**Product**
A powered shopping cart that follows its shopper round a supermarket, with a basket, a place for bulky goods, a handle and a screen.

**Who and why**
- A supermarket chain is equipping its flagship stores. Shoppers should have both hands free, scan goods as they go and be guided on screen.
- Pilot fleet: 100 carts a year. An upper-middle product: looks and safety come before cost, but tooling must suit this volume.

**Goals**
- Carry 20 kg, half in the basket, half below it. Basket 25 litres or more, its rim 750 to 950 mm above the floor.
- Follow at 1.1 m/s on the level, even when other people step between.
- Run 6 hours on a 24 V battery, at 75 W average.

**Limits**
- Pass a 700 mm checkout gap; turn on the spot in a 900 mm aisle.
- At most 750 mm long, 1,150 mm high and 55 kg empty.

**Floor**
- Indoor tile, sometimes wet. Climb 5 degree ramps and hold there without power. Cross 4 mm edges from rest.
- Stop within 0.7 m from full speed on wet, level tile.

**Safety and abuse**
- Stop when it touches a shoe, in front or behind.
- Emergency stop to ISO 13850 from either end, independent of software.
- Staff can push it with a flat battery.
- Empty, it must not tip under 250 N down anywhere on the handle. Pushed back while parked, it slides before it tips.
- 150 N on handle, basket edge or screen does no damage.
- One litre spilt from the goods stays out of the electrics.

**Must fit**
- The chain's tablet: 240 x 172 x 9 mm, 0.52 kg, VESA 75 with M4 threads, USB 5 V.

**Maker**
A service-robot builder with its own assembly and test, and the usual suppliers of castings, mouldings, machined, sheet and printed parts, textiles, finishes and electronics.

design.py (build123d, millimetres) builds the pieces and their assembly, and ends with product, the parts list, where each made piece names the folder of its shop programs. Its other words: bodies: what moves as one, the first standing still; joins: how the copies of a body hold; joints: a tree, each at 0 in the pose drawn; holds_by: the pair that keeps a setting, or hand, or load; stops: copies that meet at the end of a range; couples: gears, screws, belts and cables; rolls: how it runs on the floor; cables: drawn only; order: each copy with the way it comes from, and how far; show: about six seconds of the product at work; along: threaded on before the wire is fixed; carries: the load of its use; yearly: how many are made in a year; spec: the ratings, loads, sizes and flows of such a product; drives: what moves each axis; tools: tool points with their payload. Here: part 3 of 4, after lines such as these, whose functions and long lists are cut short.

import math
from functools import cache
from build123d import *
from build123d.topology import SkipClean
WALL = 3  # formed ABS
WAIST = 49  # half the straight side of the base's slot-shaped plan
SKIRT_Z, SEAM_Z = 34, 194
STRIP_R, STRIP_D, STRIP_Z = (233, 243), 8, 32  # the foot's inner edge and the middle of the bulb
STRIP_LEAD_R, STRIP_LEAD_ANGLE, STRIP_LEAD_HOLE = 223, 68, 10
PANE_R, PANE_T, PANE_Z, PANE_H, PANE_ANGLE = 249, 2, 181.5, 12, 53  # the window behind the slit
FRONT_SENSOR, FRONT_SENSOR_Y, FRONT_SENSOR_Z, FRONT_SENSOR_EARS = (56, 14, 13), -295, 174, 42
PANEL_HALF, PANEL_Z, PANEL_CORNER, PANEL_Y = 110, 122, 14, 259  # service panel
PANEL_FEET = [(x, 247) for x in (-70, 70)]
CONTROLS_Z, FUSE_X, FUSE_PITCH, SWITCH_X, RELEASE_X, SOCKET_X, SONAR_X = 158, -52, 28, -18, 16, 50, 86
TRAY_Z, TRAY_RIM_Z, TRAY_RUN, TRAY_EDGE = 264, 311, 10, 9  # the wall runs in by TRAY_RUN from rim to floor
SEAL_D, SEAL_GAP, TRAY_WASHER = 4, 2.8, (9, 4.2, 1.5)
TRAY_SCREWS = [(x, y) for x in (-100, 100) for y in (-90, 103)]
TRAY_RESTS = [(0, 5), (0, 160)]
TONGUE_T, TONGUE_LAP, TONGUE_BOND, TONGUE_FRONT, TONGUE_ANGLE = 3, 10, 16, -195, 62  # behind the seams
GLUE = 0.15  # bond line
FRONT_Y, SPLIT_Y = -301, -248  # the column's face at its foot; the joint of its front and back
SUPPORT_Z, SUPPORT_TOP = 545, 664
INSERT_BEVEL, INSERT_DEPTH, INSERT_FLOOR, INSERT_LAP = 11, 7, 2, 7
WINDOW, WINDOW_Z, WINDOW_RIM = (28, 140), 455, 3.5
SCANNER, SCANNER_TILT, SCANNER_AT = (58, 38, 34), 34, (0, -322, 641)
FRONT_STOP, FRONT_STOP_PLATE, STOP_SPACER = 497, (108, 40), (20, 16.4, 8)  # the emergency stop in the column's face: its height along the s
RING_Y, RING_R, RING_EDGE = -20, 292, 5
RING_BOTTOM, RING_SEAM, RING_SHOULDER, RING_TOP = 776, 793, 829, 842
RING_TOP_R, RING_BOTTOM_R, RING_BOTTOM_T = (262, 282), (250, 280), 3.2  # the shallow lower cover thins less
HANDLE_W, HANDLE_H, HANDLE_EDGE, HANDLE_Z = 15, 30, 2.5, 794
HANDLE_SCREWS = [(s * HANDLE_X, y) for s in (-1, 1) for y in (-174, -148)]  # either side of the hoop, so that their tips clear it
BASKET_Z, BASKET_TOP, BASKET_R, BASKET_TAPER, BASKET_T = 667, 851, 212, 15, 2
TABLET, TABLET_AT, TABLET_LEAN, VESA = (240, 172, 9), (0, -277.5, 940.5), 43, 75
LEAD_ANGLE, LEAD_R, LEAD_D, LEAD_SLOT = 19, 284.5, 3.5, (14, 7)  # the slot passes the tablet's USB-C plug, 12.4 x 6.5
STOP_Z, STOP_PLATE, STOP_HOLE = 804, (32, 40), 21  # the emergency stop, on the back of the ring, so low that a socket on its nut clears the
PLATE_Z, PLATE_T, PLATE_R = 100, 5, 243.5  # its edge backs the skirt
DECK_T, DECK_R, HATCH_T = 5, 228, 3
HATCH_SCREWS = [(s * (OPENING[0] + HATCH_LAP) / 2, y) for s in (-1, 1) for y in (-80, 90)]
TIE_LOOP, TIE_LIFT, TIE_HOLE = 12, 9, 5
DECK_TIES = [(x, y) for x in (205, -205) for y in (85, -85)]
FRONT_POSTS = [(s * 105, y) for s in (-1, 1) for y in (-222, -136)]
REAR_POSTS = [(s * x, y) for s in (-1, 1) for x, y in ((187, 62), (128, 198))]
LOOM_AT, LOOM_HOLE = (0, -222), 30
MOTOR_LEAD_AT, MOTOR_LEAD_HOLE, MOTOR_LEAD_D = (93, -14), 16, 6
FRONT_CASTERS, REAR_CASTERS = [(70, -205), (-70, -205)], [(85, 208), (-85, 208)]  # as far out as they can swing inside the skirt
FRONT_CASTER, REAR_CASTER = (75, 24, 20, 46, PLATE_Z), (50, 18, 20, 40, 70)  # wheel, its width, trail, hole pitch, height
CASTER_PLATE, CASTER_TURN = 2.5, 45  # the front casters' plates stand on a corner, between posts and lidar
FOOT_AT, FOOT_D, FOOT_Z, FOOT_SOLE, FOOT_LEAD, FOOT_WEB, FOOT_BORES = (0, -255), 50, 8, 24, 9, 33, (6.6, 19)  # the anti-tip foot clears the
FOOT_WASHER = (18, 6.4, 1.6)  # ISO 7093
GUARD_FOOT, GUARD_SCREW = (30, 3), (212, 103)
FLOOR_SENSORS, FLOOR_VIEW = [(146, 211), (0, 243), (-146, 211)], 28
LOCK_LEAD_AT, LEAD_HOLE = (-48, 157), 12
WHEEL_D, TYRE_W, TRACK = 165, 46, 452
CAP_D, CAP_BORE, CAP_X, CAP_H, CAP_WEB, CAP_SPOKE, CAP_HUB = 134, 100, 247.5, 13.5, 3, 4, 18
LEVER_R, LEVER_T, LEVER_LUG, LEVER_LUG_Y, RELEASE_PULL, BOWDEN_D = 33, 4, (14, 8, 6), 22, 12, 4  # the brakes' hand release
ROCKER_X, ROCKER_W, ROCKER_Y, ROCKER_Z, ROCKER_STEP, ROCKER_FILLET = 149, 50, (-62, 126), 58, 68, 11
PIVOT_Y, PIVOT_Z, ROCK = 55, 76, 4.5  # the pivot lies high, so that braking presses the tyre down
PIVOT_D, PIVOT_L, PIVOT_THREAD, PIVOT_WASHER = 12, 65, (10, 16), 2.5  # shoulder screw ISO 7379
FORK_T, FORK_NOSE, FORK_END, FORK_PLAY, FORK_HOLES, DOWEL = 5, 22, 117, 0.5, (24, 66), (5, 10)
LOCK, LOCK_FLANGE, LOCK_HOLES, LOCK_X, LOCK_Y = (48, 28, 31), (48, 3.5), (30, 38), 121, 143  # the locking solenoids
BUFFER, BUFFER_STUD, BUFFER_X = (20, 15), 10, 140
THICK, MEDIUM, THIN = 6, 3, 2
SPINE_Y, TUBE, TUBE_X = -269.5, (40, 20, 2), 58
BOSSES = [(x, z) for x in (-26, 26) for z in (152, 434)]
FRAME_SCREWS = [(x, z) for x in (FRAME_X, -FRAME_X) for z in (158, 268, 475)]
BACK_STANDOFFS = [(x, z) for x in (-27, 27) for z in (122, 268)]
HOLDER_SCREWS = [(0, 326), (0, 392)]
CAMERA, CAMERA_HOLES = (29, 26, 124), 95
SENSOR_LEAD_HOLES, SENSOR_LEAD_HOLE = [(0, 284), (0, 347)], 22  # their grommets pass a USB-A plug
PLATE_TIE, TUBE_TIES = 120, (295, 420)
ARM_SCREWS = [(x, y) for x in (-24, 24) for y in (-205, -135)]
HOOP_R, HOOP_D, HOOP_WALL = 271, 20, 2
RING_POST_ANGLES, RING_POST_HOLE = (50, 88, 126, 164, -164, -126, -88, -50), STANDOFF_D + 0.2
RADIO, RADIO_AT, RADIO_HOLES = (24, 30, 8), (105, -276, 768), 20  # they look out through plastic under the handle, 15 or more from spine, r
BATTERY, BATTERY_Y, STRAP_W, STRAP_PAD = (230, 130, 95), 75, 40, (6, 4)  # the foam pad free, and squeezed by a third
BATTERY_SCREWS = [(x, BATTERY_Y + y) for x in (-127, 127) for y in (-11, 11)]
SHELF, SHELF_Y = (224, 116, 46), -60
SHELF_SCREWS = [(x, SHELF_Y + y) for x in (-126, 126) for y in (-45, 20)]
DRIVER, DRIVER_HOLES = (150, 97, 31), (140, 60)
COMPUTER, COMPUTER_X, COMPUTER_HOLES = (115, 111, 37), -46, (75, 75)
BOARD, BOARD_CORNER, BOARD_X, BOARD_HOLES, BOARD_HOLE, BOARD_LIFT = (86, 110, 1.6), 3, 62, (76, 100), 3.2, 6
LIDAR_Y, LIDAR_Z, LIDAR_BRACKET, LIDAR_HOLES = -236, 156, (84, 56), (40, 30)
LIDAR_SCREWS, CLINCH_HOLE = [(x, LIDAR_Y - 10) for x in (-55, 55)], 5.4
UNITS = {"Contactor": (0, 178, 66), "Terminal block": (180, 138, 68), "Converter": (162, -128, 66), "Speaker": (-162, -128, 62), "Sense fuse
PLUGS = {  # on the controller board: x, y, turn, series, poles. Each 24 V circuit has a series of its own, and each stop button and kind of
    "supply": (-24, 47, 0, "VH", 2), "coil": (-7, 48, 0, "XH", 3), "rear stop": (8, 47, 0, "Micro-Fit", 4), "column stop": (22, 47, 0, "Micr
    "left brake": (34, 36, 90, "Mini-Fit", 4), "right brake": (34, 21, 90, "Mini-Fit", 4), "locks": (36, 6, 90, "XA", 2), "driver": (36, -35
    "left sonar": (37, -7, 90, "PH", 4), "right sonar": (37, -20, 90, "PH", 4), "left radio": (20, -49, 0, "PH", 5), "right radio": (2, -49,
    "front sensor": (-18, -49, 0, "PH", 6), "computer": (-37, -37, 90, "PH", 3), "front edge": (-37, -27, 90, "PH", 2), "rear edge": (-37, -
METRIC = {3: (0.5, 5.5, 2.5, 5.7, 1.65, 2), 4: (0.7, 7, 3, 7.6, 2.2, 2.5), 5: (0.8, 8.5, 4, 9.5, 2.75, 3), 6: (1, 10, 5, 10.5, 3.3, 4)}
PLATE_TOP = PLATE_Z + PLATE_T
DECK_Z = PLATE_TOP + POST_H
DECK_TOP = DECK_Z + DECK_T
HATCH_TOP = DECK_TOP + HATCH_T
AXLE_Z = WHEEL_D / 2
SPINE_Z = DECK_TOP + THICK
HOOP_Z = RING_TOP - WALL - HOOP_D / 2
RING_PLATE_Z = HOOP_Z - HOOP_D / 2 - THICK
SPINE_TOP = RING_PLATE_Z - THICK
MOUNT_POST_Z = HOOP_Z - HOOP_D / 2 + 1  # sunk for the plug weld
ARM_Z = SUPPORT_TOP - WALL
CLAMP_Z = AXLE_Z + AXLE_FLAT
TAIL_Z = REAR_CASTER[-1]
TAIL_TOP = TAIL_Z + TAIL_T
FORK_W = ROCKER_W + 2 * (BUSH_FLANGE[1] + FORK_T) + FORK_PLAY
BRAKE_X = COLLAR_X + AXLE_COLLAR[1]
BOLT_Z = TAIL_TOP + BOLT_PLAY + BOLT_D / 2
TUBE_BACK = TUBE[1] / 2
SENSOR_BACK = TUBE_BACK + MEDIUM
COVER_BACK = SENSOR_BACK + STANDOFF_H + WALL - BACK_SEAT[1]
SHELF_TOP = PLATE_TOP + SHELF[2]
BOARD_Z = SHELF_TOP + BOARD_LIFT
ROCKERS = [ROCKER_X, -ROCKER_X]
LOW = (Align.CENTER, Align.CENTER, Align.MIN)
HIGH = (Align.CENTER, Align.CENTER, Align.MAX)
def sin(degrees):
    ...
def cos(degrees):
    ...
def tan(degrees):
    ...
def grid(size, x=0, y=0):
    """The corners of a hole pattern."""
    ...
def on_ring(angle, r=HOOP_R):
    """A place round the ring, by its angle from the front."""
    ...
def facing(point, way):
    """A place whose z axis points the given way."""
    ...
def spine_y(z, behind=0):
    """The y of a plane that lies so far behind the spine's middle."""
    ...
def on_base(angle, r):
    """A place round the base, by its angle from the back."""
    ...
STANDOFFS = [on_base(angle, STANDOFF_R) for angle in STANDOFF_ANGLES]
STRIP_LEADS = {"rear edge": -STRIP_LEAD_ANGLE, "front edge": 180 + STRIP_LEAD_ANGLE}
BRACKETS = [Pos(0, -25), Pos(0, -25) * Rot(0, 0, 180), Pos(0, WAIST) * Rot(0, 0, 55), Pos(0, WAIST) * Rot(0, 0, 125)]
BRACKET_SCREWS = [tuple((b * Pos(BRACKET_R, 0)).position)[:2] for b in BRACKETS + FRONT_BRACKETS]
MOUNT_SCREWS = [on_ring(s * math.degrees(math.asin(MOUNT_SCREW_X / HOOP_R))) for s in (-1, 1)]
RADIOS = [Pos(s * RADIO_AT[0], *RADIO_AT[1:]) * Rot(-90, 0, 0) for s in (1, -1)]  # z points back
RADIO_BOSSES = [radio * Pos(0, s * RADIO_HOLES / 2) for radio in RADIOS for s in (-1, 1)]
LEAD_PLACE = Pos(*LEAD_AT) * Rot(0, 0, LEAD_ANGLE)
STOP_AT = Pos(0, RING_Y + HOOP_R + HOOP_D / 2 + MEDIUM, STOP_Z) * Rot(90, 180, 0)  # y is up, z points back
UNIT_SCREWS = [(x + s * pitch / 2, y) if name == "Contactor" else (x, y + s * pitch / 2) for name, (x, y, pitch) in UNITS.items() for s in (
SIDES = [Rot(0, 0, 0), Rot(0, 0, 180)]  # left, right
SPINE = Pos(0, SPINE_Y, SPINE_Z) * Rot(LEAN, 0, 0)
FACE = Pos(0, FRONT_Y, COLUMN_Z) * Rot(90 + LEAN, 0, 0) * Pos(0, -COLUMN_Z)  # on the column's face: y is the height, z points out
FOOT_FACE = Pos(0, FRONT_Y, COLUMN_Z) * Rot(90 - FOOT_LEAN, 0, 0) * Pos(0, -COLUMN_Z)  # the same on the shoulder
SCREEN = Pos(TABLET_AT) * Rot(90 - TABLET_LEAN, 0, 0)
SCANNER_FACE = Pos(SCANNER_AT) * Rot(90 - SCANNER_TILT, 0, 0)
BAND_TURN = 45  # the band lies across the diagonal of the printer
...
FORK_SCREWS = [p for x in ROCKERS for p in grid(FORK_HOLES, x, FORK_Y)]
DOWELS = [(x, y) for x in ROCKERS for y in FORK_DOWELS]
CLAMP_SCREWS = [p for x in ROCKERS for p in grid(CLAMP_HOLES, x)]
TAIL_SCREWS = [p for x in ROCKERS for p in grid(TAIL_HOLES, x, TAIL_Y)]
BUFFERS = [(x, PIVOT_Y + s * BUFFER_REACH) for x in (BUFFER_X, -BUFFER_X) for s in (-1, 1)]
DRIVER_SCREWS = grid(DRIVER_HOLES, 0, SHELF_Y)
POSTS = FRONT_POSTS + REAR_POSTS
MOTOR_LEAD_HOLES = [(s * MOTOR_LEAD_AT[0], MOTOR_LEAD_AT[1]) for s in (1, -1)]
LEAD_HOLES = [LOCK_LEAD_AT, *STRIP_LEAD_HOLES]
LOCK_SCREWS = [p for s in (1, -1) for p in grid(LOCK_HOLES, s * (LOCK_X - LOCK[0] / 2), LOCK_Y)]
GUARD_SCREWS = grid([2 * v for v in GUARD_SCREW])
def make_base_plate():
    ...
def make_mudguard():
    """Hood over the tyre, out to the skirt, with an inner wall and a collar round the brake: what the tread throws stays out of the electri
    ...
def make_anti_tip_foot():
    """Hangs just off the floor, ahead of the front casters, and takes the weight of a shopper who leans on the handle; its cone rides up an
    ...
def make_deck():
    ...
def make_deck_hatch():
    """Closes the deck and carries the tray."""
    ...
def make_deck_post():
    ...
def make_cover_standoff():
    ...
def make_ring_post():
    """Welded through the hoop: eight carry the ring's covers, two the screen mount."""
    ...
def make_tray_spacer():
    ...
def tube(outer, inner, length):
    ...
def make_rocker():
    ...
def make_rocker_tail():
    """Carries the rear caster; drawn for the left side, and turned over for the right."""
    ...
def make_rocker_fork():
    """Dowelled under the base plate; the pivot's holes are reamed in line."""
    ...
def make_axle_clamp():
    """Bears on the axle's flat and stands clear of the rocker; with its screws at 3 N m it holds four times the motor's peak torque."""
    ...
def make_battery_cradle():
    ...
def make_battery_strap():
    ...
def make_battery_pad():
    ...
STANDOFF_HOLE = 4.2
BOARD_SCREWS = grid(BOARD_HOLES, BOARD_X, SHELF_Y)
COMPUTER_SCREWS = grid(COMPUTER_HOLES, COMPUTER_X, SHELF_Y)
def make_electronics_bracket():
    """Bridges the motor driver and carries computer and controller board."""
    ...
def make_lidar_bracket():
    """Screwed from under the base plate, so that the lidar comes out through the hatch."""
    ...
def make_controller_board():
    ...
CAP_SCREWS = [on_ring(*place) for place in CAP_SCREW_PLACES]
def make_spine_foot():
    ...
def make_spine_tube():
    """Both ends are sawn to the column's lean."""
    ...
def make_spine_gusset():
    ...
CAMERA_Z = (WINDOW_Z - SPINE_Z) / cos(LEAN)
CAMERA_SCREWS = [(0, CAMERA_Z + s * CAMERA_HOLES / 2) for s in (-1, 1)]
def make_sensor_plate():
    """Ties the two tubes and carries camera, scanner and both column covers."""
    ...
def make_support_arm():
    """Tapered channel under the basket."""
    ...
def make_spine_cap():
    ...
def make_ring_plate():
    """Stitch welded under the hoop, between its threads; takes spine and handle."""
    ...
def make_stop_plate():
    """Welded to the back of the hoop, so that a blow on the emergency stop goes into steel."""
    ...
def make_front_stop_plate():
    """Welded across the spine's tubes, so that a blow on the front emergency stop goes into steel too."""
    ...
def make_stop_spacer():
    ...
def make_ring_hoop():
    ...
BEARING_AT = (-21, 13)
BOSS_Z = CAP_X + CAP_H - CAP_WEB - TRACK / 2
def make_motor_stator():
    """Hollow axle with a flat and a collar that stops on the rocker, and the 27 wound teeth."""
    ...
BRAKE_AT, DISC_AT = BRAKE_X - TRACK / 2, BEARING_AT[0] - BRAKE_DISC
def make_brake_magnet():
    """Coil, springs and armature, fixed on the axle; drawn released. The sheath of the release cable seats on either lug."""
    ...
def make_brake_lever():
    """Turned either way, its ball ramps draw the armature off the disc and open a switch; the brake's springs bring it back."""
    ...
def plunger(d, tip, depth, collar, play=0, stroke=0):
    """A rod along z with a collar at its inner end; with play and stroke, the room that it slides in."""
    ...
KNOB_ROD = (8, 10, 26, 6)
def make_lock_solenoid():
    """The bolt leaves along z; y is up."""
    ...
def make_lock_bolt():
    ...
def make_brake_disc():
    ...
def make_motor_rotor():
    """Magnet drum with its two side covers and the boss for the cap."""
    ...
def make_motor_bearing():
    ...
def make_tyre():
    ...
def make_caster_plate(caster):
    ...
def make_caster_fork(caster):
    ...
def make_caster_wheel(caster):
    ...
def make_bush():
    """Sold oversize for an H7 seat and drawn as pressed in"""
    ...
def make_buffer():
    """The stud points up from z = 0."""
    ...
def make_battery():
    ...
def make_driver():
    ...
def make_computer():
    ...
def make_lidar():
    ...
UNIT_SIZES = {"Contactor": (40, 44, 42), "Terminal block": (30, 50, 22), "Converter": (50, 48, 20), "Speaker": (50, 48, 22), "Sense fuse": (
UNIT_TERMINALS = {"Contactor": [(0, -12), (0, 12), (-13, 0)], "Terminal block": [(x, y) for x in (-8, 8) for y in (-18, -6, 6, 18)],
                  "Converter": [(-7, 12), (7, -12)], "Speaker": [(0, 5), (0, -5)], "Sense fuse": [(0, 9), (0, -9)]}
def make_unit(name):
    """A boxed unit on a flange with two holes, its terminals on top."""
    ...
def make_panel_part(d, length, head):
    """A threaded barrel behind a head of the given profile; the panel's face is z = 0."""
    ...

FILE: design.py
def make_panel_nut(d):
    with BuildPart() as part:
        with BuildSketch():
            RegularPolygon(d / 2 + 2, 6, major_radius=False)
            Circle(d / 2, mode=Mode.SUBTRACT)
        extrude(amount=-3)
    return part.part


PANEL_PARTS = {  # thread, length, head
    "Emergency stop": (16, 24, [(10, 0), (10, 12), (7, 13), (7, 20), (20, 21), (20, 26), (16, 29), (8, 30)]),
    "Main fuse": (12, 38, [(8.5, 0), (8.5, 3), (7, 3), (7, 14)]),
    "Branch fuse": (12, 30, [(8.5, 0), (8.5, 3), (6, 3), (6, 11)]),
    "Brake release": (19, 30, [(11, 0), (11, 2), (8, 4)]),
    "Main switch": (19, 34, [(11, 0), (11, 2), (8, 3), (8, 6)]),
    "Charge socket": (16, 16, [(9.5, 0), (9.5, 2), (8, 2), (8, 7)]),
    "Ultrasonic sensor": (18, 30, [(11, 0), (11, 2), (9, 3)]),
    "Floor sensor": (12, 20, [(8, 0), (8, 2), (6, 3)])}


def make_brake_release():
    with BuildPart() as part:
        add(make_panel_part(*PANEL_PARTS["Brake release"]))
        add(plunger(*KNOB_ROD, 0.05, RELEASE_PULL), mode=Mode.SUBTRACT)
    return part.part


def make_release_knob():
    """Pulled out and given a quarter turn, it stays out."""
    with BuildPart() as part:
        with Locations((0, 0, KNOB_ROD[1])):
            Cylinder(28 / 2, 10, align=LOW)
        fillet(part.edges().filter_by(GeomType.CIRCLE), 3)
        add(plunger(*KNOB_ROD))
    return part.part


def make_front_sensor():
    """Its ears lie at z = 0; the lenses look along z."""
    width, depth, height = FRONT_SENSOR
    with BuildPart() as part:
        with BuildSketch(Plane.XY.offset(6 - depth)):
            RectangleRounded(width, height, 3)
        extrude(amount=depth)
        with BuildSketch():
            SlotCenterToCenter(2 * FRONT_SENSOR_EARS, 9)
            with GridLocations(2 * FRONT_SENSOR_EARS, 0, 2, 1):
                Circle(3 / 2, mode=Mode.SUBTRACT)
        extrude(amount=-6)
        with Locations((-16, 0, 6), (16, 0, 6)):
            Cylinder(4.5, 3, align=LOW)
    return part.part


def make_camera():
    width, depth, length = CAMERA
    with BuildPart() as part:
        with BuildSketch():
            SlotOverall(length, width, rotation=90)
        extrude(amount=depth)
        with Locations(*[(0, y, depth) for y in (-47, -20, 12, 47)]):
            Hole(5, 0.5)
        with GridLocations(0, CAMERA_HOLES, 1, 2):
            Cylinder(4 / 2, 7, align=LOW, mode=Mode.SUBTRACT)
    return part.part


def make_scanner():
    """Black funnel with the reading window at its bottom."""
    width, height, depth = SCANNER
    with BuildPart() as part:
        Box(*SCANNER, align=HIGH)
        for size, z in (((width - 3, height - 3), 0), ((26, 16), -22)):
            with BuildSketch(Plane.XY.offset(z)):
                Rectangle(*size)
        loft(mode=Mode.SUBTRACT)
        with Locations((-20, 0, -depth), (20, 0, -depth)):
            Cylinder(3 / 2, 7, align=LOW, mode=Mode.SUBTRACT)
    return part.part


def make_radio():
    with BuildPart() as part:
        Box(*RADIO, align=LOW)
        fillet(part.edges().filter_by(Axis.Z), 2)
        with GridLocations(0, RADIO_HOLES, 1, 2):
            Hole(3.4 / 2)
    return part.part


def make_lead_grommet():
    with BuildSketch() as outline:
        SlotOverall(LEAD_SLOT[0] + 0.4, LEAD_SLOT[1] + 0.4)
    return flat_plate(10, outline.sketch, [(LEAD_D, [(0, 0)])])


def make_grommet(hole, sheet, bore):
    with BuildPart() as part:
        Cylinder(hole / 2, sheet, align=LOW)
        with Locations((0, 0, -1), (0, 0, sheet + 1)):
            Cylinder(hole / 2 + 0.75, 2)
        Hole(bore / 2)
    return part.part


def make_cable_tie(sheet):
    """Pulled round its bundle; the arrowhead snaps behind a sheet of that thickness."""
    with BuildPart() as part:
        with BuildSketch(Plane.XZ):
            Rectangle(8, TIE_LIFT, align=(Align.CENTER, Align.MIN))
            with Locations((0, TIE_LIFT)):
                Circle(TIE_LOOP / 2 + 1)
                Circle(TIE_LOOP / 2, mode=Mode.SUBTRACT)
        extrude(amount=3, both=True)
        Cylinder(TIE_HOLE / 2 - 0.1, sheet + 0.3, align=HIGH)
        with Locations((0, 0, -sheet - 0.3)):
            Cone(1.5, TIE_HOLE / 2 + 0.5, 4, align=HIGH)
    return part.part


# Standard parts


def make_screw(standard, d, length):
    _, cap, cap_key, button, rise, button_key = METRIC[d]
    top, key = (d, cap_key) if standard == "ISO4762" else (rise, button_key)
    with BuildPart() as part:
        Cylinder(d / 2, length, align=HIGH)
        if standard == "ISO4762":
            Cylinder(cap / 2, d, align=LOW)
        else:
            with BuildSketch(Plane.XZ):
                with BuildLine():
                    Polyline((0.39 * d, rise), (0, rise), (0, 0), (button / 2, 0), (button / 2, 0.15 * rise))
                    RadiusArc((0.39 * d, rise), (button / 2, 0.15 * rise), 1.2 * d)
                make_face()
            revolve(axis=Axis.Z)
        with BuildSketch(Plane.XY.offset(top)):
            RegularPolygon(key / 2, 6, major_radius=False)
        extrude(amount=-0.55 * top, mode=Mode.SUBTRACT)
    return part.part


def make_pivot_screw():
    """Shoulder screw; the nut seats on the shoulder, so that the fork isn't pinched."""
    thread, length = PIVOT_THREAD
    with BuildPart() as part:
        Cylinder(PIVOT_D / 2 - 0.015, PIVOT_L, align=HIGH)
        Cylinder(thread / 2, PIVOT_L + length, align=HIGH)
        chamfer(part.edges().sort_by(Axis.Z)[0], 1)
        Cylinder(18 / 2, 9, align=LOW)
        with BuildSketch(Plane.XY.offset(9)):
            RegularPolygon(6 / 2, 6, major_radius=False)
        extrude(amount=-5, mode=Mode.SUBTRACT)
    return part.part


def make_pivot_nut():
    with BuildPart() as part:
        with BuildSketch():
            RegularPolygon(16 / 2, 6, major_radius=False)
        extrude(amount=8.4)
        Cylinder(15 / 2, 11.4, align=LOW)
        Hole(PIVOT_THREAD[0] / 2)
    return part.part


def make_dowel():
    with BuildPart() as part:
        Cylinder(DOWEL[0] / 2, DOWEL[1], align=LOW)
        chamfer(part.edges().filter_by(GeomType.CIRCLE), 0.5)
    return part.part


def make_clinch_nut():
    with BuildPart() as part:
        Cylinder(7.9 / 2, 2, align=LOW)
        Cylinder(CLINCH_HOLE / 2, 0.9, align=HIGH)
        Hole(4 / 2)
    return part.part


def make_insert(thread, length):
    with BuildPart() as part:
        Cylinder((thread + 1) / 2, length, align=HIGH)
        Hole(thread / 2)
    return part.part


# Where the copies stand


def down_from(places, z):
    """Screws with their heads up."""
    return [Pos(x, y, z) for x, y in places]


def up_from(places, z):
    return [Pos(x, y, z) * Rot(180, 0, 0) for x, y in places]


def on_spine(places, behind, way=1):
    """Screws square to the spine, their heads toward the back or, with way -1, the front."""
    return [SPINE * facing((x, behind, z), (0, way, 0)) for x, z in places]


def both_sides(places):
    return [side * place for side in SIDES for place in places]


def on_panel(place, depth=0):
    return facing((place[0], PANEL_Y - depth, place[1]), (0, 1, 0))


def on_pivots(out, way):
    """On both pivots, so far outboard of the rocker's middle; z points outboard or, with way -1, inboard."""
    return [facing((s * (ROCKER_X + out), PIVOT_Y, PIVOT_Z), (s * way, 0, 0)) for s in (1, -1)]


def caster_axles(places, caster):
    wheel, _, trail, _, _ = caster
    return [Pos(x, y + trail, wheel / 2) * Rot(0, 90, 0) for x, y in places]


WHEELS = both_sides([Pos(TRACK / 2, 0, AXLE_Z) * Rot(0, 90, 0)])
BRAKES = [wheel * Pos(0, 0, BRAKE_AT) for wheel in WHEELS]
LOCKS = [Plane((s * LOCK_X, LOCK_Y, BOLT_Z), x_dir=(0, s, 0), z_dir=(s, 0, 0)).location for s in (1, -1)]
FRONT_SENSOR_AT = Pos(0, FRONT_SENSOR_Y, FRONT_SENSOR_Z) * Rot(90, 0, 0)
ON_SPINE = SPINE * Rot(90, 0, 0)  # x across, y along the spine, z forward
FRONT_STOP_AT = ON_SPINE * Pos(0, FRONT_STOP, TUBE_BACK + MEDIUM + STOP_SPACER[2])
PANEL_PLACES = {"Main fuse": [(FUSE_X, CONTROLS_Z + FUSE_PITCH / 2)], "Branch fuse": [(FUSE_X, CONTROLS_Z - FUSE_PITCH / 2)], "Main switch": [(SWITCH_X, CONTROLS_Z)],
                "Brake release": [(RELEASE_X, CONTROLS_Z)], "Charge socket": [(SOCKET_X, CONTROLS_Z)], "Ultrasonic sensor": [(SONAR_X, CONTROLS_Z), (-SONAR_X, CONTROLS_Z)]}
INSERTS = [*up_from(PANEL_FEET, PLATE_TOP), *on_spine(BOSSES + HOLDER_SCREWS + FRAME_SCREWS, TUBE_BACK)]
TIES = [*up_from(DECK_TIES, DECK_Z), *[SPINE * Pos(place) * Rot(-90, 0, 0) for place in [(0, SENSOR_BACK, PLATE_TIE), *((x, TUBE_BACK, z) for x in (TUBE_X, -TUBE_X) for z in TUBE_TIES)]]]

# Standard, thread, length and places. Screws that aren't named with thread lock have a dry locking patch, as the liquid cracks ABS
SCREWS = {
    "Caster screw, thread lock": ("ISO7380", 5, 8, up_from(CASTER_SCREWS, PLATE_Z - CASTER_PLATE) + up_from(REAR_CASTER_SCREWS, TAIL_Z - CASTER_PLATE)),
    "Post screw, thread lock": ("ISO7380", 6, 16, up_from(POSTS, PLATE_Z)),
    "Deck screw, thread lock": ("ISO7380", 6, 16, down_from(REAR_POSTS, DECK_TOP)),
    "Spine screw, thread lock": ("ISO4762", 6, 20, down_from(FRONT_POSTS, SPINE_Z)),
    "Fork screw, thread lock": ("ISO7380", 6, 12, down_from(FORK_SCREWS, PLATE_TOP)),
    "Tail screw, thread lock": ("ISO4762", 6, 20, up_from(TAIL_SCREWS, ROCKER_Z)),
    "Clamp screw, thread lock": ("ISO4762", 6, 40, up_from(CLAMP_SCREWS, ROCKER_Z)),
    "Wheel cap screw, thread lock": ("ISO7380", 5, 10, [wheel * Pos(0, 0, BOSS_Z + CAP_WEB) for wheel in WHEELS]),
    "Ring frame screw, thread lock": ("ISO4762", 6, 12, up_from(CAP_SCREWS, SPINE_TOP)),
    "Handle screw, thread lock": ("ISO4762", 6, 25, up_from(HANDLE_SCREWS, HANDLE_Z)),
    "Lock screw, thread lock": ("ISO7380", 4, 8, up_from(LOCK_SCREWS, PLATE_Z - LOCK_FLANGE[1])),
    "Foot screw": ("ISO4762", 6, 40, up_from([FOOT_AT], PLATE_Z - FOOT_WEB - FOOT_WASHER[2])),
    "Mudguard screw": ("ISO7380", 4, 8, down_from(GUARD_SCREWS, PLATE_TOP + GUARD_FOOT[1])),
    "Standoff screw": ("ISO7380", 4, 12, down_from(STANDOFFS, PLATE_TOP) + on_spine(BACK_STANDOFFS, TUBE_BACK, -1)),

    "Skirt screw": ("ISO7380", 4, 12, up_from(STANDOFFS, SKIRT_Z)),
    "Battery screw": ("ISO7380", 4, 8, down_from(BATTERY_SCREWS, PLATE_TOP + 2 * THIN)),
    "Unit screw": ("ISO7380", 4, 8, down_from(DRIVER_SCREWS + UNIT_SCREWS, PLATE_TOP + 3)),
    "Bracket screw": ("ISO7380", 4, 8, down_from(SHELF_SCREWS, PLATE_TOP + THIN)),
    "Lidar bracket screw": ("ISO7380", 4, 12, up_from(LIDAR_SCREWS, PLATE_Z)),
    "Computer screw": ("ISO7380", 4, 8, up_from(COMPUTER_SCREWS, SHELF_TOP - THIN)),
    "Board screw": ("ISO7380", 3, 6, down_from(BOARD_SCREWS, BOARD_Z + BOARD[2])),
    "Lidar screw": ("ISO7380", 3, 6, up_from(grid(LIDAR_HOLES, 0, LIDAR_Y), LIDAR_Z - THIN)),
    "Panel screw": ("ISO7380", 4, 12, up_from(PANEL_FEET, PLATE_Z)),
    "Hatch screw": ("ISO7380", 4, 8, down_from(HATCH_SCREWS, HATCH_TOP)),
    "Spacer screw": ("ISO7380", 4, 8, up_from(TRAY_SCREWS + TRAY_RESTS, DECK_TOP)),
    "Tray screw": ("ISO7380", 4, 10, down_from(TRAY_SCREWS, TRAY_Z + WALL + TRAY_WASHER[2])),
    "Shoulder screw": ("ISO7380", 4, 8, down_from(BRACKET_SCREWS, DECK_TOP + 4)),
    "Band screw": ("ISO7380", 3, 8, [FRONT_SENSOR_AT * Pos(s * FRONT_SENSOR_EARS, 0, 3) for s in (-1, 1)]),
    "Camera screw": ("ISO7380", 4, 8, on_spine(CAMERA_SCREWS, SENSOR_BACK)),
    "Scanner screw": ("ISO7380", 3, 8, SCANNER_SCREWS),
    "Column screw": ("ISO7380", 4, 8, on_spine(BOSSES + HOLDER_SCREWS + FRAME_SCREWS, SENSOR_BACK)),
    "Back screw": ("ISO7380", 4, 12, on_spine(BACK_STANDOFFS, COVER_BACK)),
    "Support screw": ("ISO7380", 3, 6, down_from(ARM_SCREWS, SUPPORT_TOP)),
    "Radio screw": ("ISO7380", 3, 12, [boss * Pos(0, 0, RADIO[2]) for boss in RADIO_BOSSES]),
    "Ring top screw": ("ISO7380", 4, 12, down_from(map(on_ring, RING_POST_ANGLES), RING_TOP)),
    "Ring bottom screw": ("ISO7380", 4, 12, up_from(map(on_ring, RING_POST_ANGLES), RING_BOTTOM)),
    "Mount screw": ("ISO7380", 4, 12, down_from(MOUNT_SCREWS, MOUNT_SEAT)),
    "Tablet screw": ("ISO7380", 4, 12, TABLET_SCREWS),
}


def copies(piece, places):
    return [place * piece for place in places]


def screws(name):
    return copies(make_screw(*SCREWS[name][:3]), SCREWS[name][3])


def unit(name):
    return Pos(*UNITS[name][:2], PLATE_TOP) * Rot(0, 0, 90 * (name == "Contactor")) * make_unit(name)


def panel_parts(name):
    return copies(make_panel_part(*PANEL_PARTS[name]), map(on_panel, PANEL_PLACES[name]))


def panel_nuts(name):
    return copies(make_panel_nut(PANEL_PARTS[name][0]), [on_panel(place, WALL) for place in PANEL_PLACES[name]])


if __name__ == "__main__":
    assembly = Compound(children=[
        Pos(0, 0, PLATE_Z) * make_base_plate(),  # Base plate-1
        Pos(0, 0, DECK_Z) * make_deck(),  # Deck-1
        Pos(0, 0, DECK_TOP) * make_deck_hatch(),  # Deck hatch-1
        *copies(make_deck_post(), down_from(POSTS, PLATE_TOP)),  # Deck post
        *copies(make_cover_standoff(), up_from(STANDOFFS, PLATE_Z) + on_spine(BACK_STANDOFFS, SENSOR_BACK)),  # Cover standoff
        *copies(make_tray_spacer(), down_from(TRAY_SCREWS + TRAY_RESTS, HATCH_TOP)),  # Tray spacer
        *copies(make_grommet(MOTOR_LEAD_HOLE, PLATE_T, MOTOR_LEAD_D), down_from(MOTOR_LEAD_HOLES, PLATE_Z)),  # Motor grommet
        *copies(make_grommet(LEAD_HOLE, PLATE_T, 3), down_from(LEAD_HOLES, PLATE_Z)),  # Base grommet
        Pos(*LOOM_AT, DECK_Z) * make_grommet(LOOM_HOLE - 4, DECK_T, LOOM_HOLE - 8),  # Loom grommet-1
        *copies(make_cable_tie(DECK_T), TIES[:4]),  # Deck cable tie
        TIES[4] * make_cable_tie(MEDIUM),  # Plate cable tie-1
        *copies(make_cable_tie(TUBE[2]), TIES[5:]),  # Tube cable tie
        *copies(make_caster_plate(FRONT_CASTER), CASTER_PLATES),  # Caster plate
        *copies(make_caster_fork(FRONT_CASTER), down_from(FRONT_CASTERS, PLATE_Z)),  # Caster fork
        *copies(make_caster_wheel(FRONT_CASTER), caster_axles(FRONT_CASTERS, FRONT_CASTER)),  # Caster wheel
        *copies(make_caster_plate(REAR_CASTER), down_from(REAR_CASTERS, TAIL_Z)),  # Rear caster plate
        *copies(make_caster_fork(REAR_CASTER), down_from(REAR_CASTERS, TAIL_Z)),  # Rear caster fork
        *copies(make_caster_wheel(REAR_CASTER), caster_axles(REAR_CASTERS, REAR_CASTER)),  # Rear caster wheel
        *copies(make_buffer(), down_from(BUFFERS, PLATE_Z)),  # Buffer
        Pos(*FOOT_AT, FOOT_Z) * make_anti_tip_foot(),  # Anti-tip foot-1
        *copies(tube(*FOOT_WASHER), up_from([FOOT_AT], PLATE_Z - FOOT_WEB)),  # Foot washer
        *copies(make_lock_solenoid(), LOCKS),  # Lock solenoid
        *copies(make_lock_bolt(), LOCKS),  # Lock bolt
        *copies(make_mudguard(), SIDES),  # Mudguard
        *copies(make_panel_part(*PANEL_PARTS["Floor sensor"]), up_from(FLOOR_SENSORS, PLATE_Z)),  # Floor sensor
        *copies(make_panel_nut(PANEL_PARTS["Floor sensor"][0]), up_from(FLOOR_SENSORS, PLATE_TOP)),  # Floor sensor nut
        *copies(make_rocker_fork(), [Pos(x, 0) for x in ROCKERS]),  # Rocker fork
        *copies(make_dowel(), down_from(DOWELS, PLATE_Z - FORK_T)),  # Dowel
        *copies(make_rocker(), [Pos(x, 0) for x in ROCKERS]),  # Rocker
        *copies(make_rocker_tail(), [Pos(0, 0, TAIL_Z), Pos(0, 0, TAIL_TOP) * Rot(0, 180, 0)]),  # Rocker tail
        *copies(make_bush(), on_pivots(ROCKER_W / 2, 1) + on_pivots(-ROCKER_W / 2, -1)),  # Bush
        *copies(make_pivot_screw(), on_pivots(FORK_W / 2, 1)),  # Pivot screw
        *copies(tube(24, 13, PIVOT_WASHER), on_pivots(-FORK_W / 2, -1)),  # Pivot washer
        *copies(make_pivot_nut(), on_pivots(FORK_W / 2 - PIVOT_L, -1)),  # Pivot nut
        *copies(make_axle_clamp(), [Pos(x, 0, CLAMP_Z) for x in ROCKERS]),  # Axle clamp
        *copies(make_motor_stator(), WHEELS),  # Motor stator
        *copies(make_motor_rotor(), WHEELS),  # Motor rotor
        *copies(make_motor_bearing(), [wheel * Pos(0, 0, z) for wheel in WHEELS for z in BEARING_AT]),  # Motor bearing
        *copies(make_tyre(), WHEELS),  # Tyre
        *copies(make_brake_magnet(), BRAKES),  # Brake magnet
        *copies(make_brake_lever(), BRAKES),  # Brake lever
        *copies(make_brake_disc(), [wheel * Pos(0, 0, DISC_AT) for wheel in WHEELS]),  # Brake disc
        *copies(make_wheel_cap(), [wheel * Pos(0, 0, CAP_X - TRACK / 2) for wheel in WHEELS]),  # Wheel cap
        Pos(0, BATTERY_Y, PLATE_TOP) * Rot(0, 0, 90) * make_battery_cradle(),  # Battery cradle-1
        Pos(0, BATTERY_Y, PLATE_TOP + THIN) * make_battery(),  # Battery-1
        Pos(0, BATTERY_Y, PLATE_TOP + THIN + BATTERY[2] + STRAP_PAD[1] - STRAP_PAD[0]) * make_battery_pad(),  # Battery pad-1
        Pos(0, BATTERY_Y, PLATE_TOP + THIN) * make_battery_strap(),  # Battery strap-1
        Pos(0, SHELF_Y, PLATE_TOP) * make_driver(),  # Motor driver-1
        Pos(0, SHELF_Y, PLATE_TOP) * make_electronics_bracket(),  # Electronics bracket-1
        Pos(COMPUTER_X, SHELF_Y, SHELF_TOP) * make_computer(),  # Computer-1
        *copies(tube(STANDOFF_HOLE, 3, BOARD_LIFT + THIN), down_from(BOARD_SCREWS, SHELF_TOP - THIN)),  # Board standoff
        Pos(BOARD_X, SHELF_Y, BOARD_Z) * make_controller_board(),  # Controller board-1
        unit("Contactor"),  # Contactor-1
        unit("Terminal block"),  # Terminal block-1
        unit("Converter"),  # Converter-1
        unit("Speaker"),  # Speaker-1
        unit("Sense fuse"),  # Sense fuse-1
        Pos(0, LIDAR_Y, PLATE_TOP) * make_lidar_bracket(),  # Lidar bracket-1
        *copies(make_clinch_nut(), down_from(LIDAR_SCREWS, PLATE_TOP + THIN)),  # Clinch nut
        Pos(0, LIDAR_Y, LIDAR_Z) * make_lidar(),  # Lidar-1
        Location() * make_service_panel(),  # Service panel-1
        *panel_parts("Main fuse"),  # Main fuse
        *panel_nuts("Main fuse"),  # Main fuse nut
        *panel_parts("Branch fuse"),  # Branch fuse
        *panel_nuts("Branch fuse"),  # Branch fuse nut
        on_panel(*PANEL_PLACES["Brake release"]) * make_brake_release(),  # Brake release-1
        on_panel(*PANEL_PLACES["Brake release"]) * make_release_knob(),  # Release knob-1
        *panel_nuts("Brake release"),  # Brake release nut
        *panel_parts("Main switch"),  # Main switch
        *panel_nuts("Main switch"),  # Main switch nut
        *panel_parts("Charge socket"),  # Charge socket
        *panel_nuts("Charge socket"),  # Charge socket nut
        *panel_parts("Ultrasonic sensor"),  # Ultrasonic sensor
        *panel_nuts("Ultrasonic sensor"),  # Ultrasonic sensor nut
        Location() * make_skirt(),  # Skirt-1
        *copies(make_edge_strip(), SIDES),  # Edge strip
        *copies(make_wheel_arch(), SIDES),  # Wheel arch
        *copies(make_toe_guard(), SIDES),  # Toe guard
        Rot(0, 0, -BAND_TURN) * make_sensor_band(),  # Sensor band-1
        Pos(0, -WAIST, PANE_Z) * make_lidar_window(),  # Lidar window-1
        FRONT_SENSOR_AT * make_front_sensor(),  # Front sensor-1
        Location() * make_shoulder(),  # Shoulder-1
        *copies(make_shoulder_bracket(), BRACKETS),  # Shoulder bracket
        Location() * make_left_tongue(),  # Left side tongue-1
        Location() * make_right_tongue(),  # Right side tongue-1
        *copies(make_rear_tongue(), [Pos(0, WAIST) * Rot(0, 0, a) for a in (0, 180 - TONGUE_ANGLE)]),  # Rear tongue
        Location() * make_tray_seal(),  # Tray seal-1
        FOOT_FACE * make_lower_insert(),  # Lower insert-1
        Location() * make_tray(),  # Tray-1
        *copies(tube(*TRAY_WASHER), down_from(TRAY_SCREWS, TRAY_Z + WALL)),  # Sealing washer
        Pos(0, 0, DECK_TOP) * make_spine_foot(),  # Spine foot-1
        *copies(make_spine_tube(), [SPINE * Pos(x, 0) for x in (TUBE_X, -TUBE_X)]),  # Spine tube
        *copies(make_spine_gusset(), [Plane.YZ.location * Pos(spine_y(SPINE_Z, TUBE_BACK), SPINE_Z, x - MEDIUM / 2) for x in (TUBE_X, -TUBE_X)]),  # Spine gusset
        ON_SPINE * Pos(0, 0, -SENSOR_BACK) * make_sensor_plate(),  # Sensor plate-1
        *copies(make_grommet(SENSOR_LEAD_HOLE, MEDIUM, SENSOR_LEAD_HOLE - 4), [ON_SPINE * Pos(*place, -SENSOR_BACK) for place in SENSOR_LEAD_HOLES]),  # Camera grommet
        Location() * make_support_arm(),  # Support arm-1
        Pos(0, 0, SPINE_TOP) * make_spine_cap(),  # Spine cap-1
        ON_SPINE * Pos(0, CAMERA_Z, -TUBE_BACK) * make_camera(),  # Depth camera-1
        Location() * make_scanner_holder(),  # Scanner holder-1
        SCANNER_FACE * make_scanner(),  # Barcode reader-1
        Location() * make_column_front(),  # Column front-1
        Location() * make_left_lower_frame(),  # Left lower frame-1
        Location() * make_right_lower_frame(),  # Right lower frame-1
        Location() * make_left_upper_frame(),  # Left upper frame-1
        Location() * make_right_upper_frame(),  # Right upper frame-1
        FACE * make_upper_insert(),  # Upper insert-1
        FACE * Pos(0, WINDOW_Z, WINDOW_RIM - INSERT_DEPTH - 2.5 + GLUE) * make_window(),  # Camera window-1
        ON_SPINE * Pos(0, FRONT_STOP, TUBE_BACK) * make_front_stop_plate(),  # Front stop plate-1
        FRONT_STOP_AT * Pos(0, 0, -STOP_SPACER[2]) * make_stop_spacer(),  # Stop spacer-1
        Location() * make_column_back(),  # Column back-1
        Location() * make_basket_support(),  # Basket support-1
        Pos(0, 0, ARM_Z) * make_support_lid(),  # Support lid-1
        Location() * make_column_liner(),  # Column liner-1
        Pos(0, 0, SUPPORT_TOP) * make_basket_pad(),  # Basket pad-1
        Pos(0, 0, RING_PLATE_Z) * make_ring_plate(),  # Ring plate-1
        Pos(0, RING_Y, HOOP_Z) * make_ring_hoop(),  # Ring hoop-1
        *copies(make_ring_post(), down_from(map(on_ring, RING_POST_ANGLES), RING_BOTTOM + RING_BOTTOM_T) + down_from(MOUNT_SCREWS, MOUNT_POST_Z)),  # Ring post
        *copies(make_radio(), RADIOS),  # Tag radio
        Location() * make_ring_top(),  # Ring top cover-1
        Pos(0, 0, RING_SHOULDER + 2.5) * LEAD_PLACE * make_lead_grommet(),  # Lead grommet-1
        STOP_AT * Pos(0, 0, -MEDIUM) * make_stop_plate(),  # Stop plate-1
        *copies(make_panel_part(*PANEL_PARTS["Emergency stop"]), [STOP_AT, FRONT_STOP_AT]),  # Emergency stop
        *copies(make_panel_nut(PANEL_PARTS["Emergency stop"][0]), [STOP_AT * Pos(0, 0, -MEDIUM), FRONT_STOP_AT * Pos(0, 0, -STOP_SPACER[2] - MEDIUM)]),  # Emergency stop nut
        Location() * make_ring_bottom(),  # Ring bottom cover-1
        Pos(0, 0, HANDLE_Z) * make_handle(),  # Handle-1
        Location() * make_left_cuff(),  # Left handle cuff-1
        Location() * make_right_cuff(),  # Right handle cuff-1
        Pos(0, RING_Y, BASKET_Z) * make_basket(),  # Basket-1
        Pos(0, RING_Y, BASKET_Z) * make_basket_floor(),  # Basket floor-1
        Pos(0, RING_Y, RING_TOP) * make_basket_rim(),  # Basket rim-1
        Location() * make_screen_mount(),  # Screen mount-1
        SCREEN * make_tablet(),  # Tablet-1
        *copies(make_insert(4, 8), INSERTS),  # Threaded insert
        *copies(make_insert(3, 4), RADIO_BOSSES),  # Radio insert
        *screws("Caster screw, thread lock"),  # Caster screw, thread lock
        *screws("Post screw, thread lock"),  # Post screw, thread lock
        *screws("Deck screw, thread lock"),  # Deck screw, thread lock
        *screws("Spine screw, thread lock"),  # Spine screw, thread lock
        *screws("Fork screw, thread lock"),  # Fork screw, thread lock
        *screws("Tail screw, thread lock"),  # Tail screw, thread lock
        *screws("Clamp screw, thread lock"),  # Clamp screw, thread lock
        *screws("Wheel cap screw, thread lock"),  # Wheel cap screw, thread lock
        *screws("Ring frame screw, thread lock"),  # Ring frame screw, thread lock
        *screws("Handle screw, thread lock"),  # Handle screw, thread lock
        *screws("Lock screw, thread lock"),  # Lock screw, thread lock
        *screws("Foot screw"),  # Foot screw
        *screws("Mudguard screw"),  # Mudguard screw
        *screws("Standoff screw"),  # Standoff screw
        *screws("Skirt screw"),  # Skirt screw
        *screws("Battery screw"),  # Battery screw
        *screws("Unit screw"),  # Unit screw
        *screws("Bracket screw"),  # Bracket screw
        *screws("Lidar bracket screw"),  # Lidar bracket screw
        *screws("Computer screw"),  # Computer screw
        *screws("Board screw"),  # Board screw
        *screws("Lidar screw"),  # Lidar screw
        *screws("Panel screw"),  # Panel screw
        *screws("Hatch screw"),  # Hatch screw
        *screws("Spacer screw"),  # Spacer screw
        *screws("Tray screw"),  # Tray screw
        *screws("Shoulder screw"),  # Shoulder screw
        *screws("Band screw"),  # Band screw
        *screws("Camera screw"),  # Camera screw
        *screws("Scanner screw"),  # Scanner screw
        *screws("Column screw"),  # Column screw
        *screws("Back screw"),  # Back screw
        *screws("Support screw"),  # Support screw
        *screws("Radio screw"),  # Radio screw
        *screws("Ring top screw"),  # Ring top screw
        *screws("Ring bottom screw"),  # Ring bottom screw
        *screws("Mount screw"),  # Mount screw
        *screws("Tablet screw"),  # Tablet screw
    ])


def names(piece, *numbers):
    """Copies by their numbers; of screws, all if none is given."""
    return [f"{piece}-{n}" for n in numbers or range(1, len(SCREWS[piece][3]) + 1 if piece in SCREWS else 2)]


def first(piece, count):
    return names(piece, *range(1, count + 1))


def made(material, finish, *pieces):
    return {name: {"folder": name.lower().replace(" ", "_").replace("-", "_"), "material": material, "finish": finish} for name in pieces}


def bought(name, grams, finish="black plastic", material="ABS", threads=()):
    return {"bought": name, "grams": grams, "finish": finish, "material": material, **({"threads": list(threads)} if threads else {})}


def tapped(d, places, start, end, pitch=None, male=False):
    return [{"male": male, "d": d, "pitch": pitch or METRIC[d][0], "from": [x, y, start], "to": [x, y, end]} for x, y in places]


def panel_unit(piece, name, grams, finish, material="ABS"):
    d, length, _ = PANEL_PARTS[piece]
    return {piece: bought(name, grams, finish, material, tapped(d, [(0, 0)], 0, -length, 1, True)),
            f"{piece} nut": bought(f"panel nut M{d}x1", round(d / 4.5, 1), "nickel", "brass C360", tapped(d, [(0, 0)], 0, -3, 1))}


def cable(d, finish, *corners, on=(), ends_on="frame", bend=3.2):
    """A cable along straight runs, bent to so many diameters at the corners. Its first points lie on the given bodies, and those after them on the frame."""
    corners = [Vector(c) for c in corners]
    ways = [(b - a).normalized() for a, b in zip(corners, corners[1:])]
    through = [(corners[0], ways[0])]
    for corner, a, b in zip(corners[1:], ways, ways[1:]):
        reach = bend * d * tan(a.get_angle(b) / 2)
        through += [(corner - a * reach, a), (corner + b * reach, b)]
    through.append((corners[-1], ways[-1]))
    bodies = [*on, *(len(through) - len(on) - 1) * ["frame"], ends_on]
    return {"d": d, "finish": f"{finish} rubber", "through": [[body, [round(v, 2) for v in p], [round(v, 3) for v in w]] for body, (p, w) in zip(bodies, through)]}


PORT_Z, PACK_Z = SHELF_TOP + 16, PLATE_TOP + THIN + 74


def terminal(name, k, z):
    """From a unit's k-th terminal straight up to z."""
    x, y = UNIT_TERMINALS[name][k]
    x, y = (-y, x) if name == "Contactor" else (x, y)
    return [(UNITS[name][0] + x, UNITS[name][1] + y, height) for height in (PLATE_TOP + UNIT_SIZES[name][2] + 4, z)]


def plug(name, z, across=0):
    """From a plug of the controller board straight up to z."""
    return [(BOARD_X + PLUGS[name][0] + across, SHELF_Y + PLUGS[name][1], height) for height in (BOARD_Z + BOARD[2], z)]


def port(k, y):
    """From the computer's k-th socket straight forward to y."""
    return [(COMPUTER_X + 14 * (k - 3), depth, PORT_Z) for depth in (SHELF_Y - COMPUTER[1] / 2 - 1, y)]


def pack(x, y):
    """From a socket of the battery straight back to y."""
    return [(x, depth, PACK_Z) for depth in (BATTERY_Y + BATTERY[1] / 2 + 4, y)]


def control(name, y, across=0, k=0):
    """From the back of a part in the service panel straight forward to y."""
    x, z = PANEL_PLACES[name][k]
    return [(x + across, depth, z) for depth in (PANEL_Y - PANEL_PARTS[name][1], y)]


def in_tie(k, angle, along, out=1):
    """A cable's place in the k-th tie, at that angle round the bundle and so far along it; with out 0, in its middle."""
    r = out * (TIE_LOOP / 2 - 2.1)
    return point(TIES[k] * Pos(r * cos(angle), along, TIE_LIFT + r * sin(angle)))


def side_loom(k, angle, reach, out=1):
    """Forward under the deck, through the k-th tie and the next."""
    return [in_tie(k, angle, -reach, out), in_tie(k + 1, angle, reach, out)]


def loom(angle, z, out=1):
    """Up through the deck's grommet, forward round the tray's ramp, and through the tie on the sensor plate."""
    x, y = 6 * out * cos(angle), 6 * out * sin(angle)
    return [(x, LOOM_AT[1] + y, z), (x, LOOM_AT[1] + y, 270 + y / 3), (x, SPLIT_Y - 12 + y, 312 + y / 3), in_tie(4, angle, 15, out), in_tie(4, angle, -15, out)]


def tube_loom(k, angle):
    """Up a tube of the spine, through the k-th tie and the next."""
    return [in_tie(k, angle, 15), in_tie(k + 1, angle, -12)]


def point(place):
    return tuple(place.position)


def back(run):
    return run[::-1]


def motor_lead(s, body):
    """Out of the hollow axle, through a slack loop and the grommet that grips it, to the driver."""
    x, y = MOTOR_LEAD_AT
    return cable(MOTOR_LEAD_D, "grey", (s * (TRACK / 2 - 18), 0, AXLE_Z), (s * 48, 0, AXLE_Z), (s * 48, -36, 52), (s * x, y, 52), (s * x, y, PLATE_TOP + 26), (s * x, SHELF_Y, PLATE_TOP + 16),
                 (s * (DRIVER[0] / 2 - 8), SHELF_Y, PLATE_TOP + 16), on=[body])


def brake_lead(s, side, z):
    """Coil and lever switch: from the brake's front lug, in a slack bow, to the controller board."""
    start = (-LEVER_LUG_Y, AXLE_Z + LEVER_R - 4)
    return cable(3, "grey", (s * (BRAKE_X - LEVER_LUG[2]), *start), (s * 145, *start), (s * 145, 15, 140), (s * 170, -10, 165), (s * 150, plug(f"{side} brake", z)[0][1], z),
                 *back(plug(f"{side} brake", z)), on=[f"{side} rocker"])


def release_cable(s, side):
    """Bowden cable, from the brake's lever through the rear lug, where its sheath seats, to the rod of the release knob; wire and sheath are drawn as one"""
    x, z = s * (BRAKE_X - LEVER_LUG[2] / 2), AXLE_Z + LEVER_R
    return cable(BOWDEN_D, "black", (x, 4, z), (x, LEVER_LUG_Y + 16, z), (s * 160, 80, 122), (s * 135, 160, 198), (RELEASE_X + s * 54, 186, 198), *back(control("Brake release", 204, 2.5 * s)),
                 on=(f"{side} lever", f"{side} rocker"), ends_on="release knob", bend=7)


def strip_lead(name, z):
    """Out of a safety edge, and up through the skirt's floor and the base plate to z."""
    inner, hole = (on_base(STRIP_LEADS[name], r) for r in (STRIP_R[0], STRIP_LEAD_R))
    return [(*inner, STRIP_Z - 1), (*hole, STRIP_Z - 1), (*hole, z)]


def floor_sensor(k, across, z):
    """From the back of a floor sensor straight up to z."""
    x, y = FLOOR_SENSORS[k]
    return [(x + across, y, height) for height in (PLATE_Z + PANEL_PARTS["Floor sensor"][1], z)]


def lock(s, along):
    """On the back of a locking solenoid."""
    return (s * (LOCK_X - LOCK[0]), LOCK_Y + along, BOLT_Z)

def driver_inlet(x, z):
    return [(x, -150, z), (x, -150, PLATE_TOP + 16), (x, SHELF_Y - DRIVER[1] / 2, PLATE_TOP + 16)]


def radio_lead(s, name, angle, z):
    ends = [point(RADIOS[s < 0] * Pos(0, 0, RADIO[2] + out)) for out in (12, 0)]
    return cable(3, "grey", *plug(name, z), *loom(angle, z), *tube_loom(6 - s, 90 - 90 * s), *ends)


def stop_lead(z):
    """Up the column, and round the ring in its lower cover, outside the posts."""
    trough = [(*on_ring(-angle, HOOP_R + 8), RING_BOTTOM + 10) for angle in range(50, 135, 10)]
    length = PANEL_PARTS["Emergency stop"][1]
    return cable(3, "yellow", *plug("rear stop", z), (66, -28, z), (52, -170, z), *loom(0, z, 0), *tube_loom(7, 300), (-88, -260, 786), (-150, -240, 798), (*on_ring(-44, HOOP_R + 7), RING_BOTTOM + 12), *trough,
                 (*on_ring(-150, HOOP_R - 6), STOP_Z), (*on_ring(-164, HOOP_R - 9), STOP_Z), point(STOP_AT * Pos(30, 0, 4 - length)), point(STOP_AT * Pos(8, 0, 4 - length)))


def step(put, way, travel=60):
    return {"put": put, "from": list(way), "travel": travel}


def lowered(name):
    """The step that brings something in from behind, over the shoulder's rim, and lowers it."""
    return {"put": [name], "path": [[0, 0, 220], [0, 560, 0]]}


def group(name, *steps):
    return {"group": name, "steps": [{"put": steps[0]}, *steps[1:]]}


def drive_in(screw, *numbers):
    """The step that puts these screws in, along their axes."""
    _, _, length, places = SCREWS[screw]
    return step(names(screw, *numbers), Plane(places[numbers[0] - 1 if numbers else 0]).z_dir, length + 4)


UP, DOWN, FRONT, REAR = (0, 0, 1), (0, 0, -1), (0, -1, 0), (0, 1, 0)
SPINE_FRONT, SPINE_REAR = tuple(Plane(ON_SPINE).z_dir), tuple(-Plane(ON_SPINE).z_dir)
HUB_MOTOR = "hub servo motor 6.5 inch, 24 V 150 W, 5 N m rated, 12 N m peak, Hall sensors, 1024 line encoder and spring-applied brake 5 N m, 24 V 7 W, with hand release lever and switch"
LOCKING_SOLENOID = "locking solenoid 24 V, 3 W holding, locked by its spring, bolt 10 mm with 8 mm stroke, 1500 N across the bolt"
PULL_CONTROL = "twist-lock pull control M19 with two Bowden cables, 12 mm stroke"
CASTER = "swivel castor 75 mm, polyurethane, 50 kg"
SMALL_CASTER = "swivel castor 50 mm, polyurethane, 40 kg"
DRIVE_SIDES = [(1, "left", 1), (2, "right", -1)]
FRAMES = {"Left lower frame": (9, 10), "Left upper frame": (11,), "Right lower frame": (12, 13), "Right upper frame": (14,)}  # and the numbers of their inserts
CASTER_UNITS = [  # piece, copy, what carries it, place, sizes
    *[("Caster", n, "frame", FRONT_CASTERS[n - 1], FRONT_CASTER) for n in (1, 2)], *[("Rear caster", n, f"{side} rocker", REAR_CASTERS[n - 1], REAR_CASTER) for n, side, _ in DRIVE_SIDES]]


def motor_parts(n):
    return names("Motor rotor", n) + names("Tyre", n) + names("Brake disc", n) + names("Motor bearing", 2 * n - 1, 2 * n)


def four(n):
    """The numbers of the n-th set of four screws."""
    return range(4 * n - 3, 4 * n + 1)


def caster_step(piece, n):
    return step([f"{piece} {part}-{n}" for part in ("plate", "fork", "wheel")], DOWN)


def rocker_steps(n, side, way):
    out, inward = (way, 0, 0), (-way, 0, 0)
    return [group(f"{side} beam", names("Rocker", n), step(names("Bush", n), out, 15), step(names("Bush", n + 2), inward, 15), step(names("Rocker tail", n), UP),
                  drive_in("Tail screw, thread lock", *four(n)), caster_step("Rear caster", n), drive_in("Caster screw, thread lock", *four(n + 2))),
            group(f"{side} bogie", names("Rocker fork", n), step(names("Dowel", 2 * n - 1, 2 * n), UP, 12), step([f"@{side} beam"], DOWN, 80), step(names("Pivot screw", n), out, 90),
                  step(names("Pivot washer", n), inward, 25), step(names("Pivot nut", n), inward, 20)),
            step([f"@{side} bogie"], DOWN), drive_in("Fork screw, thread lock", *four(n))]


def wheel_steps(n, _, way):
    """The motor slides in through the wheel arch until its collar stops, so it can be changed with the skirt on."""
    return [step(names("Motor stator", n) + names("Brake magnet", n) + names("Brake lever", n) + motor_parts(n), (way, 0, 0), 150), {"put": names("Axle clamp", n), "path": [[0, 0, 60], [-60 * way, 0, 0], [0, 0, 160]]},
            drive_in("Clamp screw, thread lock", *four(n)), step(names("Wheel cap", n), (way, 0, 0)), drive_in("Wheel cap screw, thread lock", n)]


product = {
    "name": "Following shopping cart robot",
    "yearly": 100,
    "pieces": {
        **made("mild steel S235", "dark grey paint", "Base plate", "Rocker fork", "Rocker tail", "Battery strap", "Spine foot", "Spine tube", "Spine gusset", "Sensor plate",
               "Support arm", "Ring plate", "Ring post", "Stop plate", "Front stop plate"),
        **made("structural steel S355", "dark grey paint", "Spine cap", "Ring hoop"),
        **made("mild steel S235", "zinc steel", "Axle clamp"),
        **made("aluminium 6061-T6", "aluminium", "Deck post", "Cover standoff", "Tray spacer", "Stop spacer", "Rocker", "Wheel cap"),
        **made("aluminium 5052-H32", "aluminium", "Deck", "Deck hatch", "Battery cradle", "Electronics bracket", "Lidar bracket", "Basket", "Basket floor"),
        **made("aluminium 6063-T6", "aluminium", "Handle", "Basket rim"),
        **made("rubber EPDM", "black rubber", "Basket pad"),
        **made("acetal (POM)", "black plastic", "Anti-tip foot"),
        **made("foam", "black rubber", "Battery pad"),
        **made("FR4", "green", "Controller board"),
        **made("ABS V0", "#f7f9fc plastic", "Shoulder"),  # the shells round the battery are flame retardant
        **made("ABS V0", "#b4bac6 paint", "Skirt", "Tray"),
        **made("ABS", "#f7f9fc plastic", "Column front", "Ring top cover", "Ring bottom cover"),
        **made("ABS", "#b4bac6 paint", "Column back", "Basket support", "Support lid"),
        **made("PA12", "#b4bac6 paint", "Wheel arch", "Toe guard", "Service panel", "Upper insert", "Lower insert", "Column liner"),
        **made("PA12", "#dde2ea paint", "Scanner holder"),
        **made("PA12", "#f7f9fc paint", "Left handle cuff", "Right handle cuff"),
        **made("PA12", "#ee3038 paint", "Sensor band", "Screen mount"),
        **made("PA12", "white plastic", "Shoulder bracket", "Left side tongue", "Right side tongue", "Rear tongue", *FRAMES, "Mudguard"),
        **made("acrylic", "#0c3444 plastic", "Camera window"),
        **made("acrylic", "#5a0c12 plastic", "Lidar window"),
        "Motor stator": bought(HUB_MOTOR, 1150, "steel", "mild steel S235"),
        "Motor rotor": bought(HUB_MOTOR, 1350, "black paint", "aluminium 6061-T6", tapped(5, [(0, 0)], BOSS_Z, BOSS_Z - 8)),
        "Motor bearing": bought(HUB_MOTOR, 30, "steel", "bearing steel 100Cr6"),
        "Tyre": bought(HUB_MOTOR, 300, "#26343f rubber", "rubber NR"),
        "Brake magnet": bought(HUB_MOTOR, 480, "zinc steel", "mild steel S235"),
        "Brake lever": bought(HUB_MOTOR, 25, "zinc steel", "mild steel S235"),
        "Brake disc": bought(HUB_MOTOR, 60, "steel", "mild steel S235"),
        "Caster plate": bought(CASTER, 140, "zinc steel", "mild steel S235"),
        "Caster fork": bought(CASTER, 120, "zinc steel", "mild steel S235"),
        "Caster wheel": bought(CASTER, 110, "grey plastic", "PA6"),
        "Rear caster plate": bought(SMALL_CASTER, 90, "zinc steel", "mild steel S235"),
        "Rear caster fork": bought(SMALL_CASTER, 70, "zinc steel", "mild steel S235"),
        "Rear caster wheel": bought(SMALL_CASTER, 40, "grey plastic", "PA6"),
        "Lock solenoid": bought(LOCKING_SOLENOID, 150, "zinc steel", "mild steel S235"),
        "Lock bolt": bought(LOCKING_SOLENOID, 38, "steel", "steel C45"),
        "Bush": bought("flanged polymer plain bush 12 x 14 x 12", 1, "grey plastic", "acetal (POM)"),
        "Buffer": bought("rubber buffer 20 x 15 with M6 stud", 11, "black rubber", "rubber NR", tapped(6, [(0, 0)], 0, BUFFER_STUD, male=True)),
        "Pivot screw": bought("shoulder screw ISO 7379, 12 x 65, M10, hardened and ground", 82, "blackened steel", "alloy steel 42CrMo4", tapped(PIVOT_THREAD[0], [(0, 0)], -PIVOT_L, -PIVOT_L - PIVOT_THREAD[1], 1.5, True)),
        "Pivot washer": {"bought": "ISO7089 M12"},
        "Pivot nut": {"bought": "ISO7040 M10"},
        "Dowel": {"bought": "ISO2338 5x10"},
        "Battery": bought("lithium battery pack 24 V 25 Ah with protection board and thermistor", 5000, "blue plastic"),
        "Motor driver": bought("dual hub motor driver 24 V, 2 x 15 A, 30 A peak, CAN, wired enable input", 430, "black paint", "aluminium 6063-T6"),
        "Computer": bought("fanless computer 12 V 20 W with wireless link", 600, "dark grey paint", "aluminium 6063-T6", tapped(4, grid(COMPUTER_HOLES), 0, 8)),
        "Contactor": bought("DC contactor 50 A, coil 24 V 3 W", 130),
        "Terminal block": bought("distribution block 40 A with three bars: plus, fused plus and minus", 60),
        "Sense fuse": bought("blade fuse holder with 1 A fuse, 32 V", 20),
        "Converter": bought("DC converter 24 V to 12 V 5 A", 110, "aluminium", "aluminium 6063-T6"),
        "Speaker": bought("boxed speaker 4 ohm 3 W", 60),
        "Lidar": bought("2D lidar 12 m, 5 V 2 W", 190, threads=tapped(3, grid(LIDAR_HOLES), 0, 6)),
        "Front sensor": bought("time-of-flight distance sensor 5 V", 15, threads=tapped(3, [(-FRONT_SENSOR_EARS, 0), (FRONT_SENSOR_EARS, 0)], 0, -6)),
        "Edge strip": bought("pressure-sensitive safety edge 14 x 8 with 8k2 end resistor, 3.3 V, made to length", 60, "black rubber", "rubber EPDM"),
        "Depth camera": bought("stereo depth camera 124 x 29 x 26, USB 5 V 3 W", 115, threads=tapped(4, [(0, -CAMERA_HOLES / 2), (0, CAMERA_HOLES / 2)], 0, 7)),
        "Barcode reader": bought("barcode reader module, USB 5 V 1 W", 60, threads=tapped(3, [(-20, 0), (20, 0)], -SCANNER[2], 7 - SCANNER[2])),
        "Tag radio": bought("ultra-wideband module 5 V that measures range and angle of arrival", 8),
        "Tablet": bought("10.1 inch tablet, USB 5 V 7 W, VESA 75", 520, threads=tapped(4, grid((VESA, VESA)), -TABLET[2], 6.5 - TABLET[2])),
        **panel_unit("Emergency stop", "emergency stop button 16 mm with 40 mm mushroom, latching, 2 NC, 24 V 3 A", 30, "red plastic"),
        **panel_unit("Main fuse", "panel fuse holder with 30 A fuse 6.3 x 32, 32 V", 18, "black plastic"),
        **panel_unit("Branch fuse", "panel fuse holder with 5 A fuse 5 x 20", 10, "black plastic"),
        **panel_unit("Brake release", PULL_CONTROL, 45, "nickel", "zinc"),
        "Release knob": bought(PULL_CONTROL, 20, "yellow plastic"),
        **panel_unit("Main switch", "main switch 19 mm, latching, 24 V 30 A", 30, "black plastic"),
        **panel_unit("Charge socket", "charge socket GX16, 4 poles, 29.4 V 5 A", 15, "nickel", "zinc"),
        **panel_unit("Ultrasonic sensor", "ultrasonic sensor M18, 5 V", 20, "black plastic"),
        **panel_unit("Floor sensor", "infrared floor sensor M12, 5 V, 150 mm range", 10, "black plastic"),
        "Motor grommet": bought("slit rubber grommet for a 16 mm hole, gripping a 6 mm lead", 1, "black rubber", "rubber EPDM"),
        "Base grommet": bought("slit rubber grommet for a 12 mm hole, gripping a 3 mm lead", 1, "black rubber", "rubber EPDM"),
        "Camera grommet": bought("rubber grommet for a 22 mm hole in 3 mm sheet", 1, "black rubber", "rubber EPDM"),
        "Loom grommet": bought("rubber grommet for a 26 mm hole", 2, "black rubber", "rubber EPDM"),
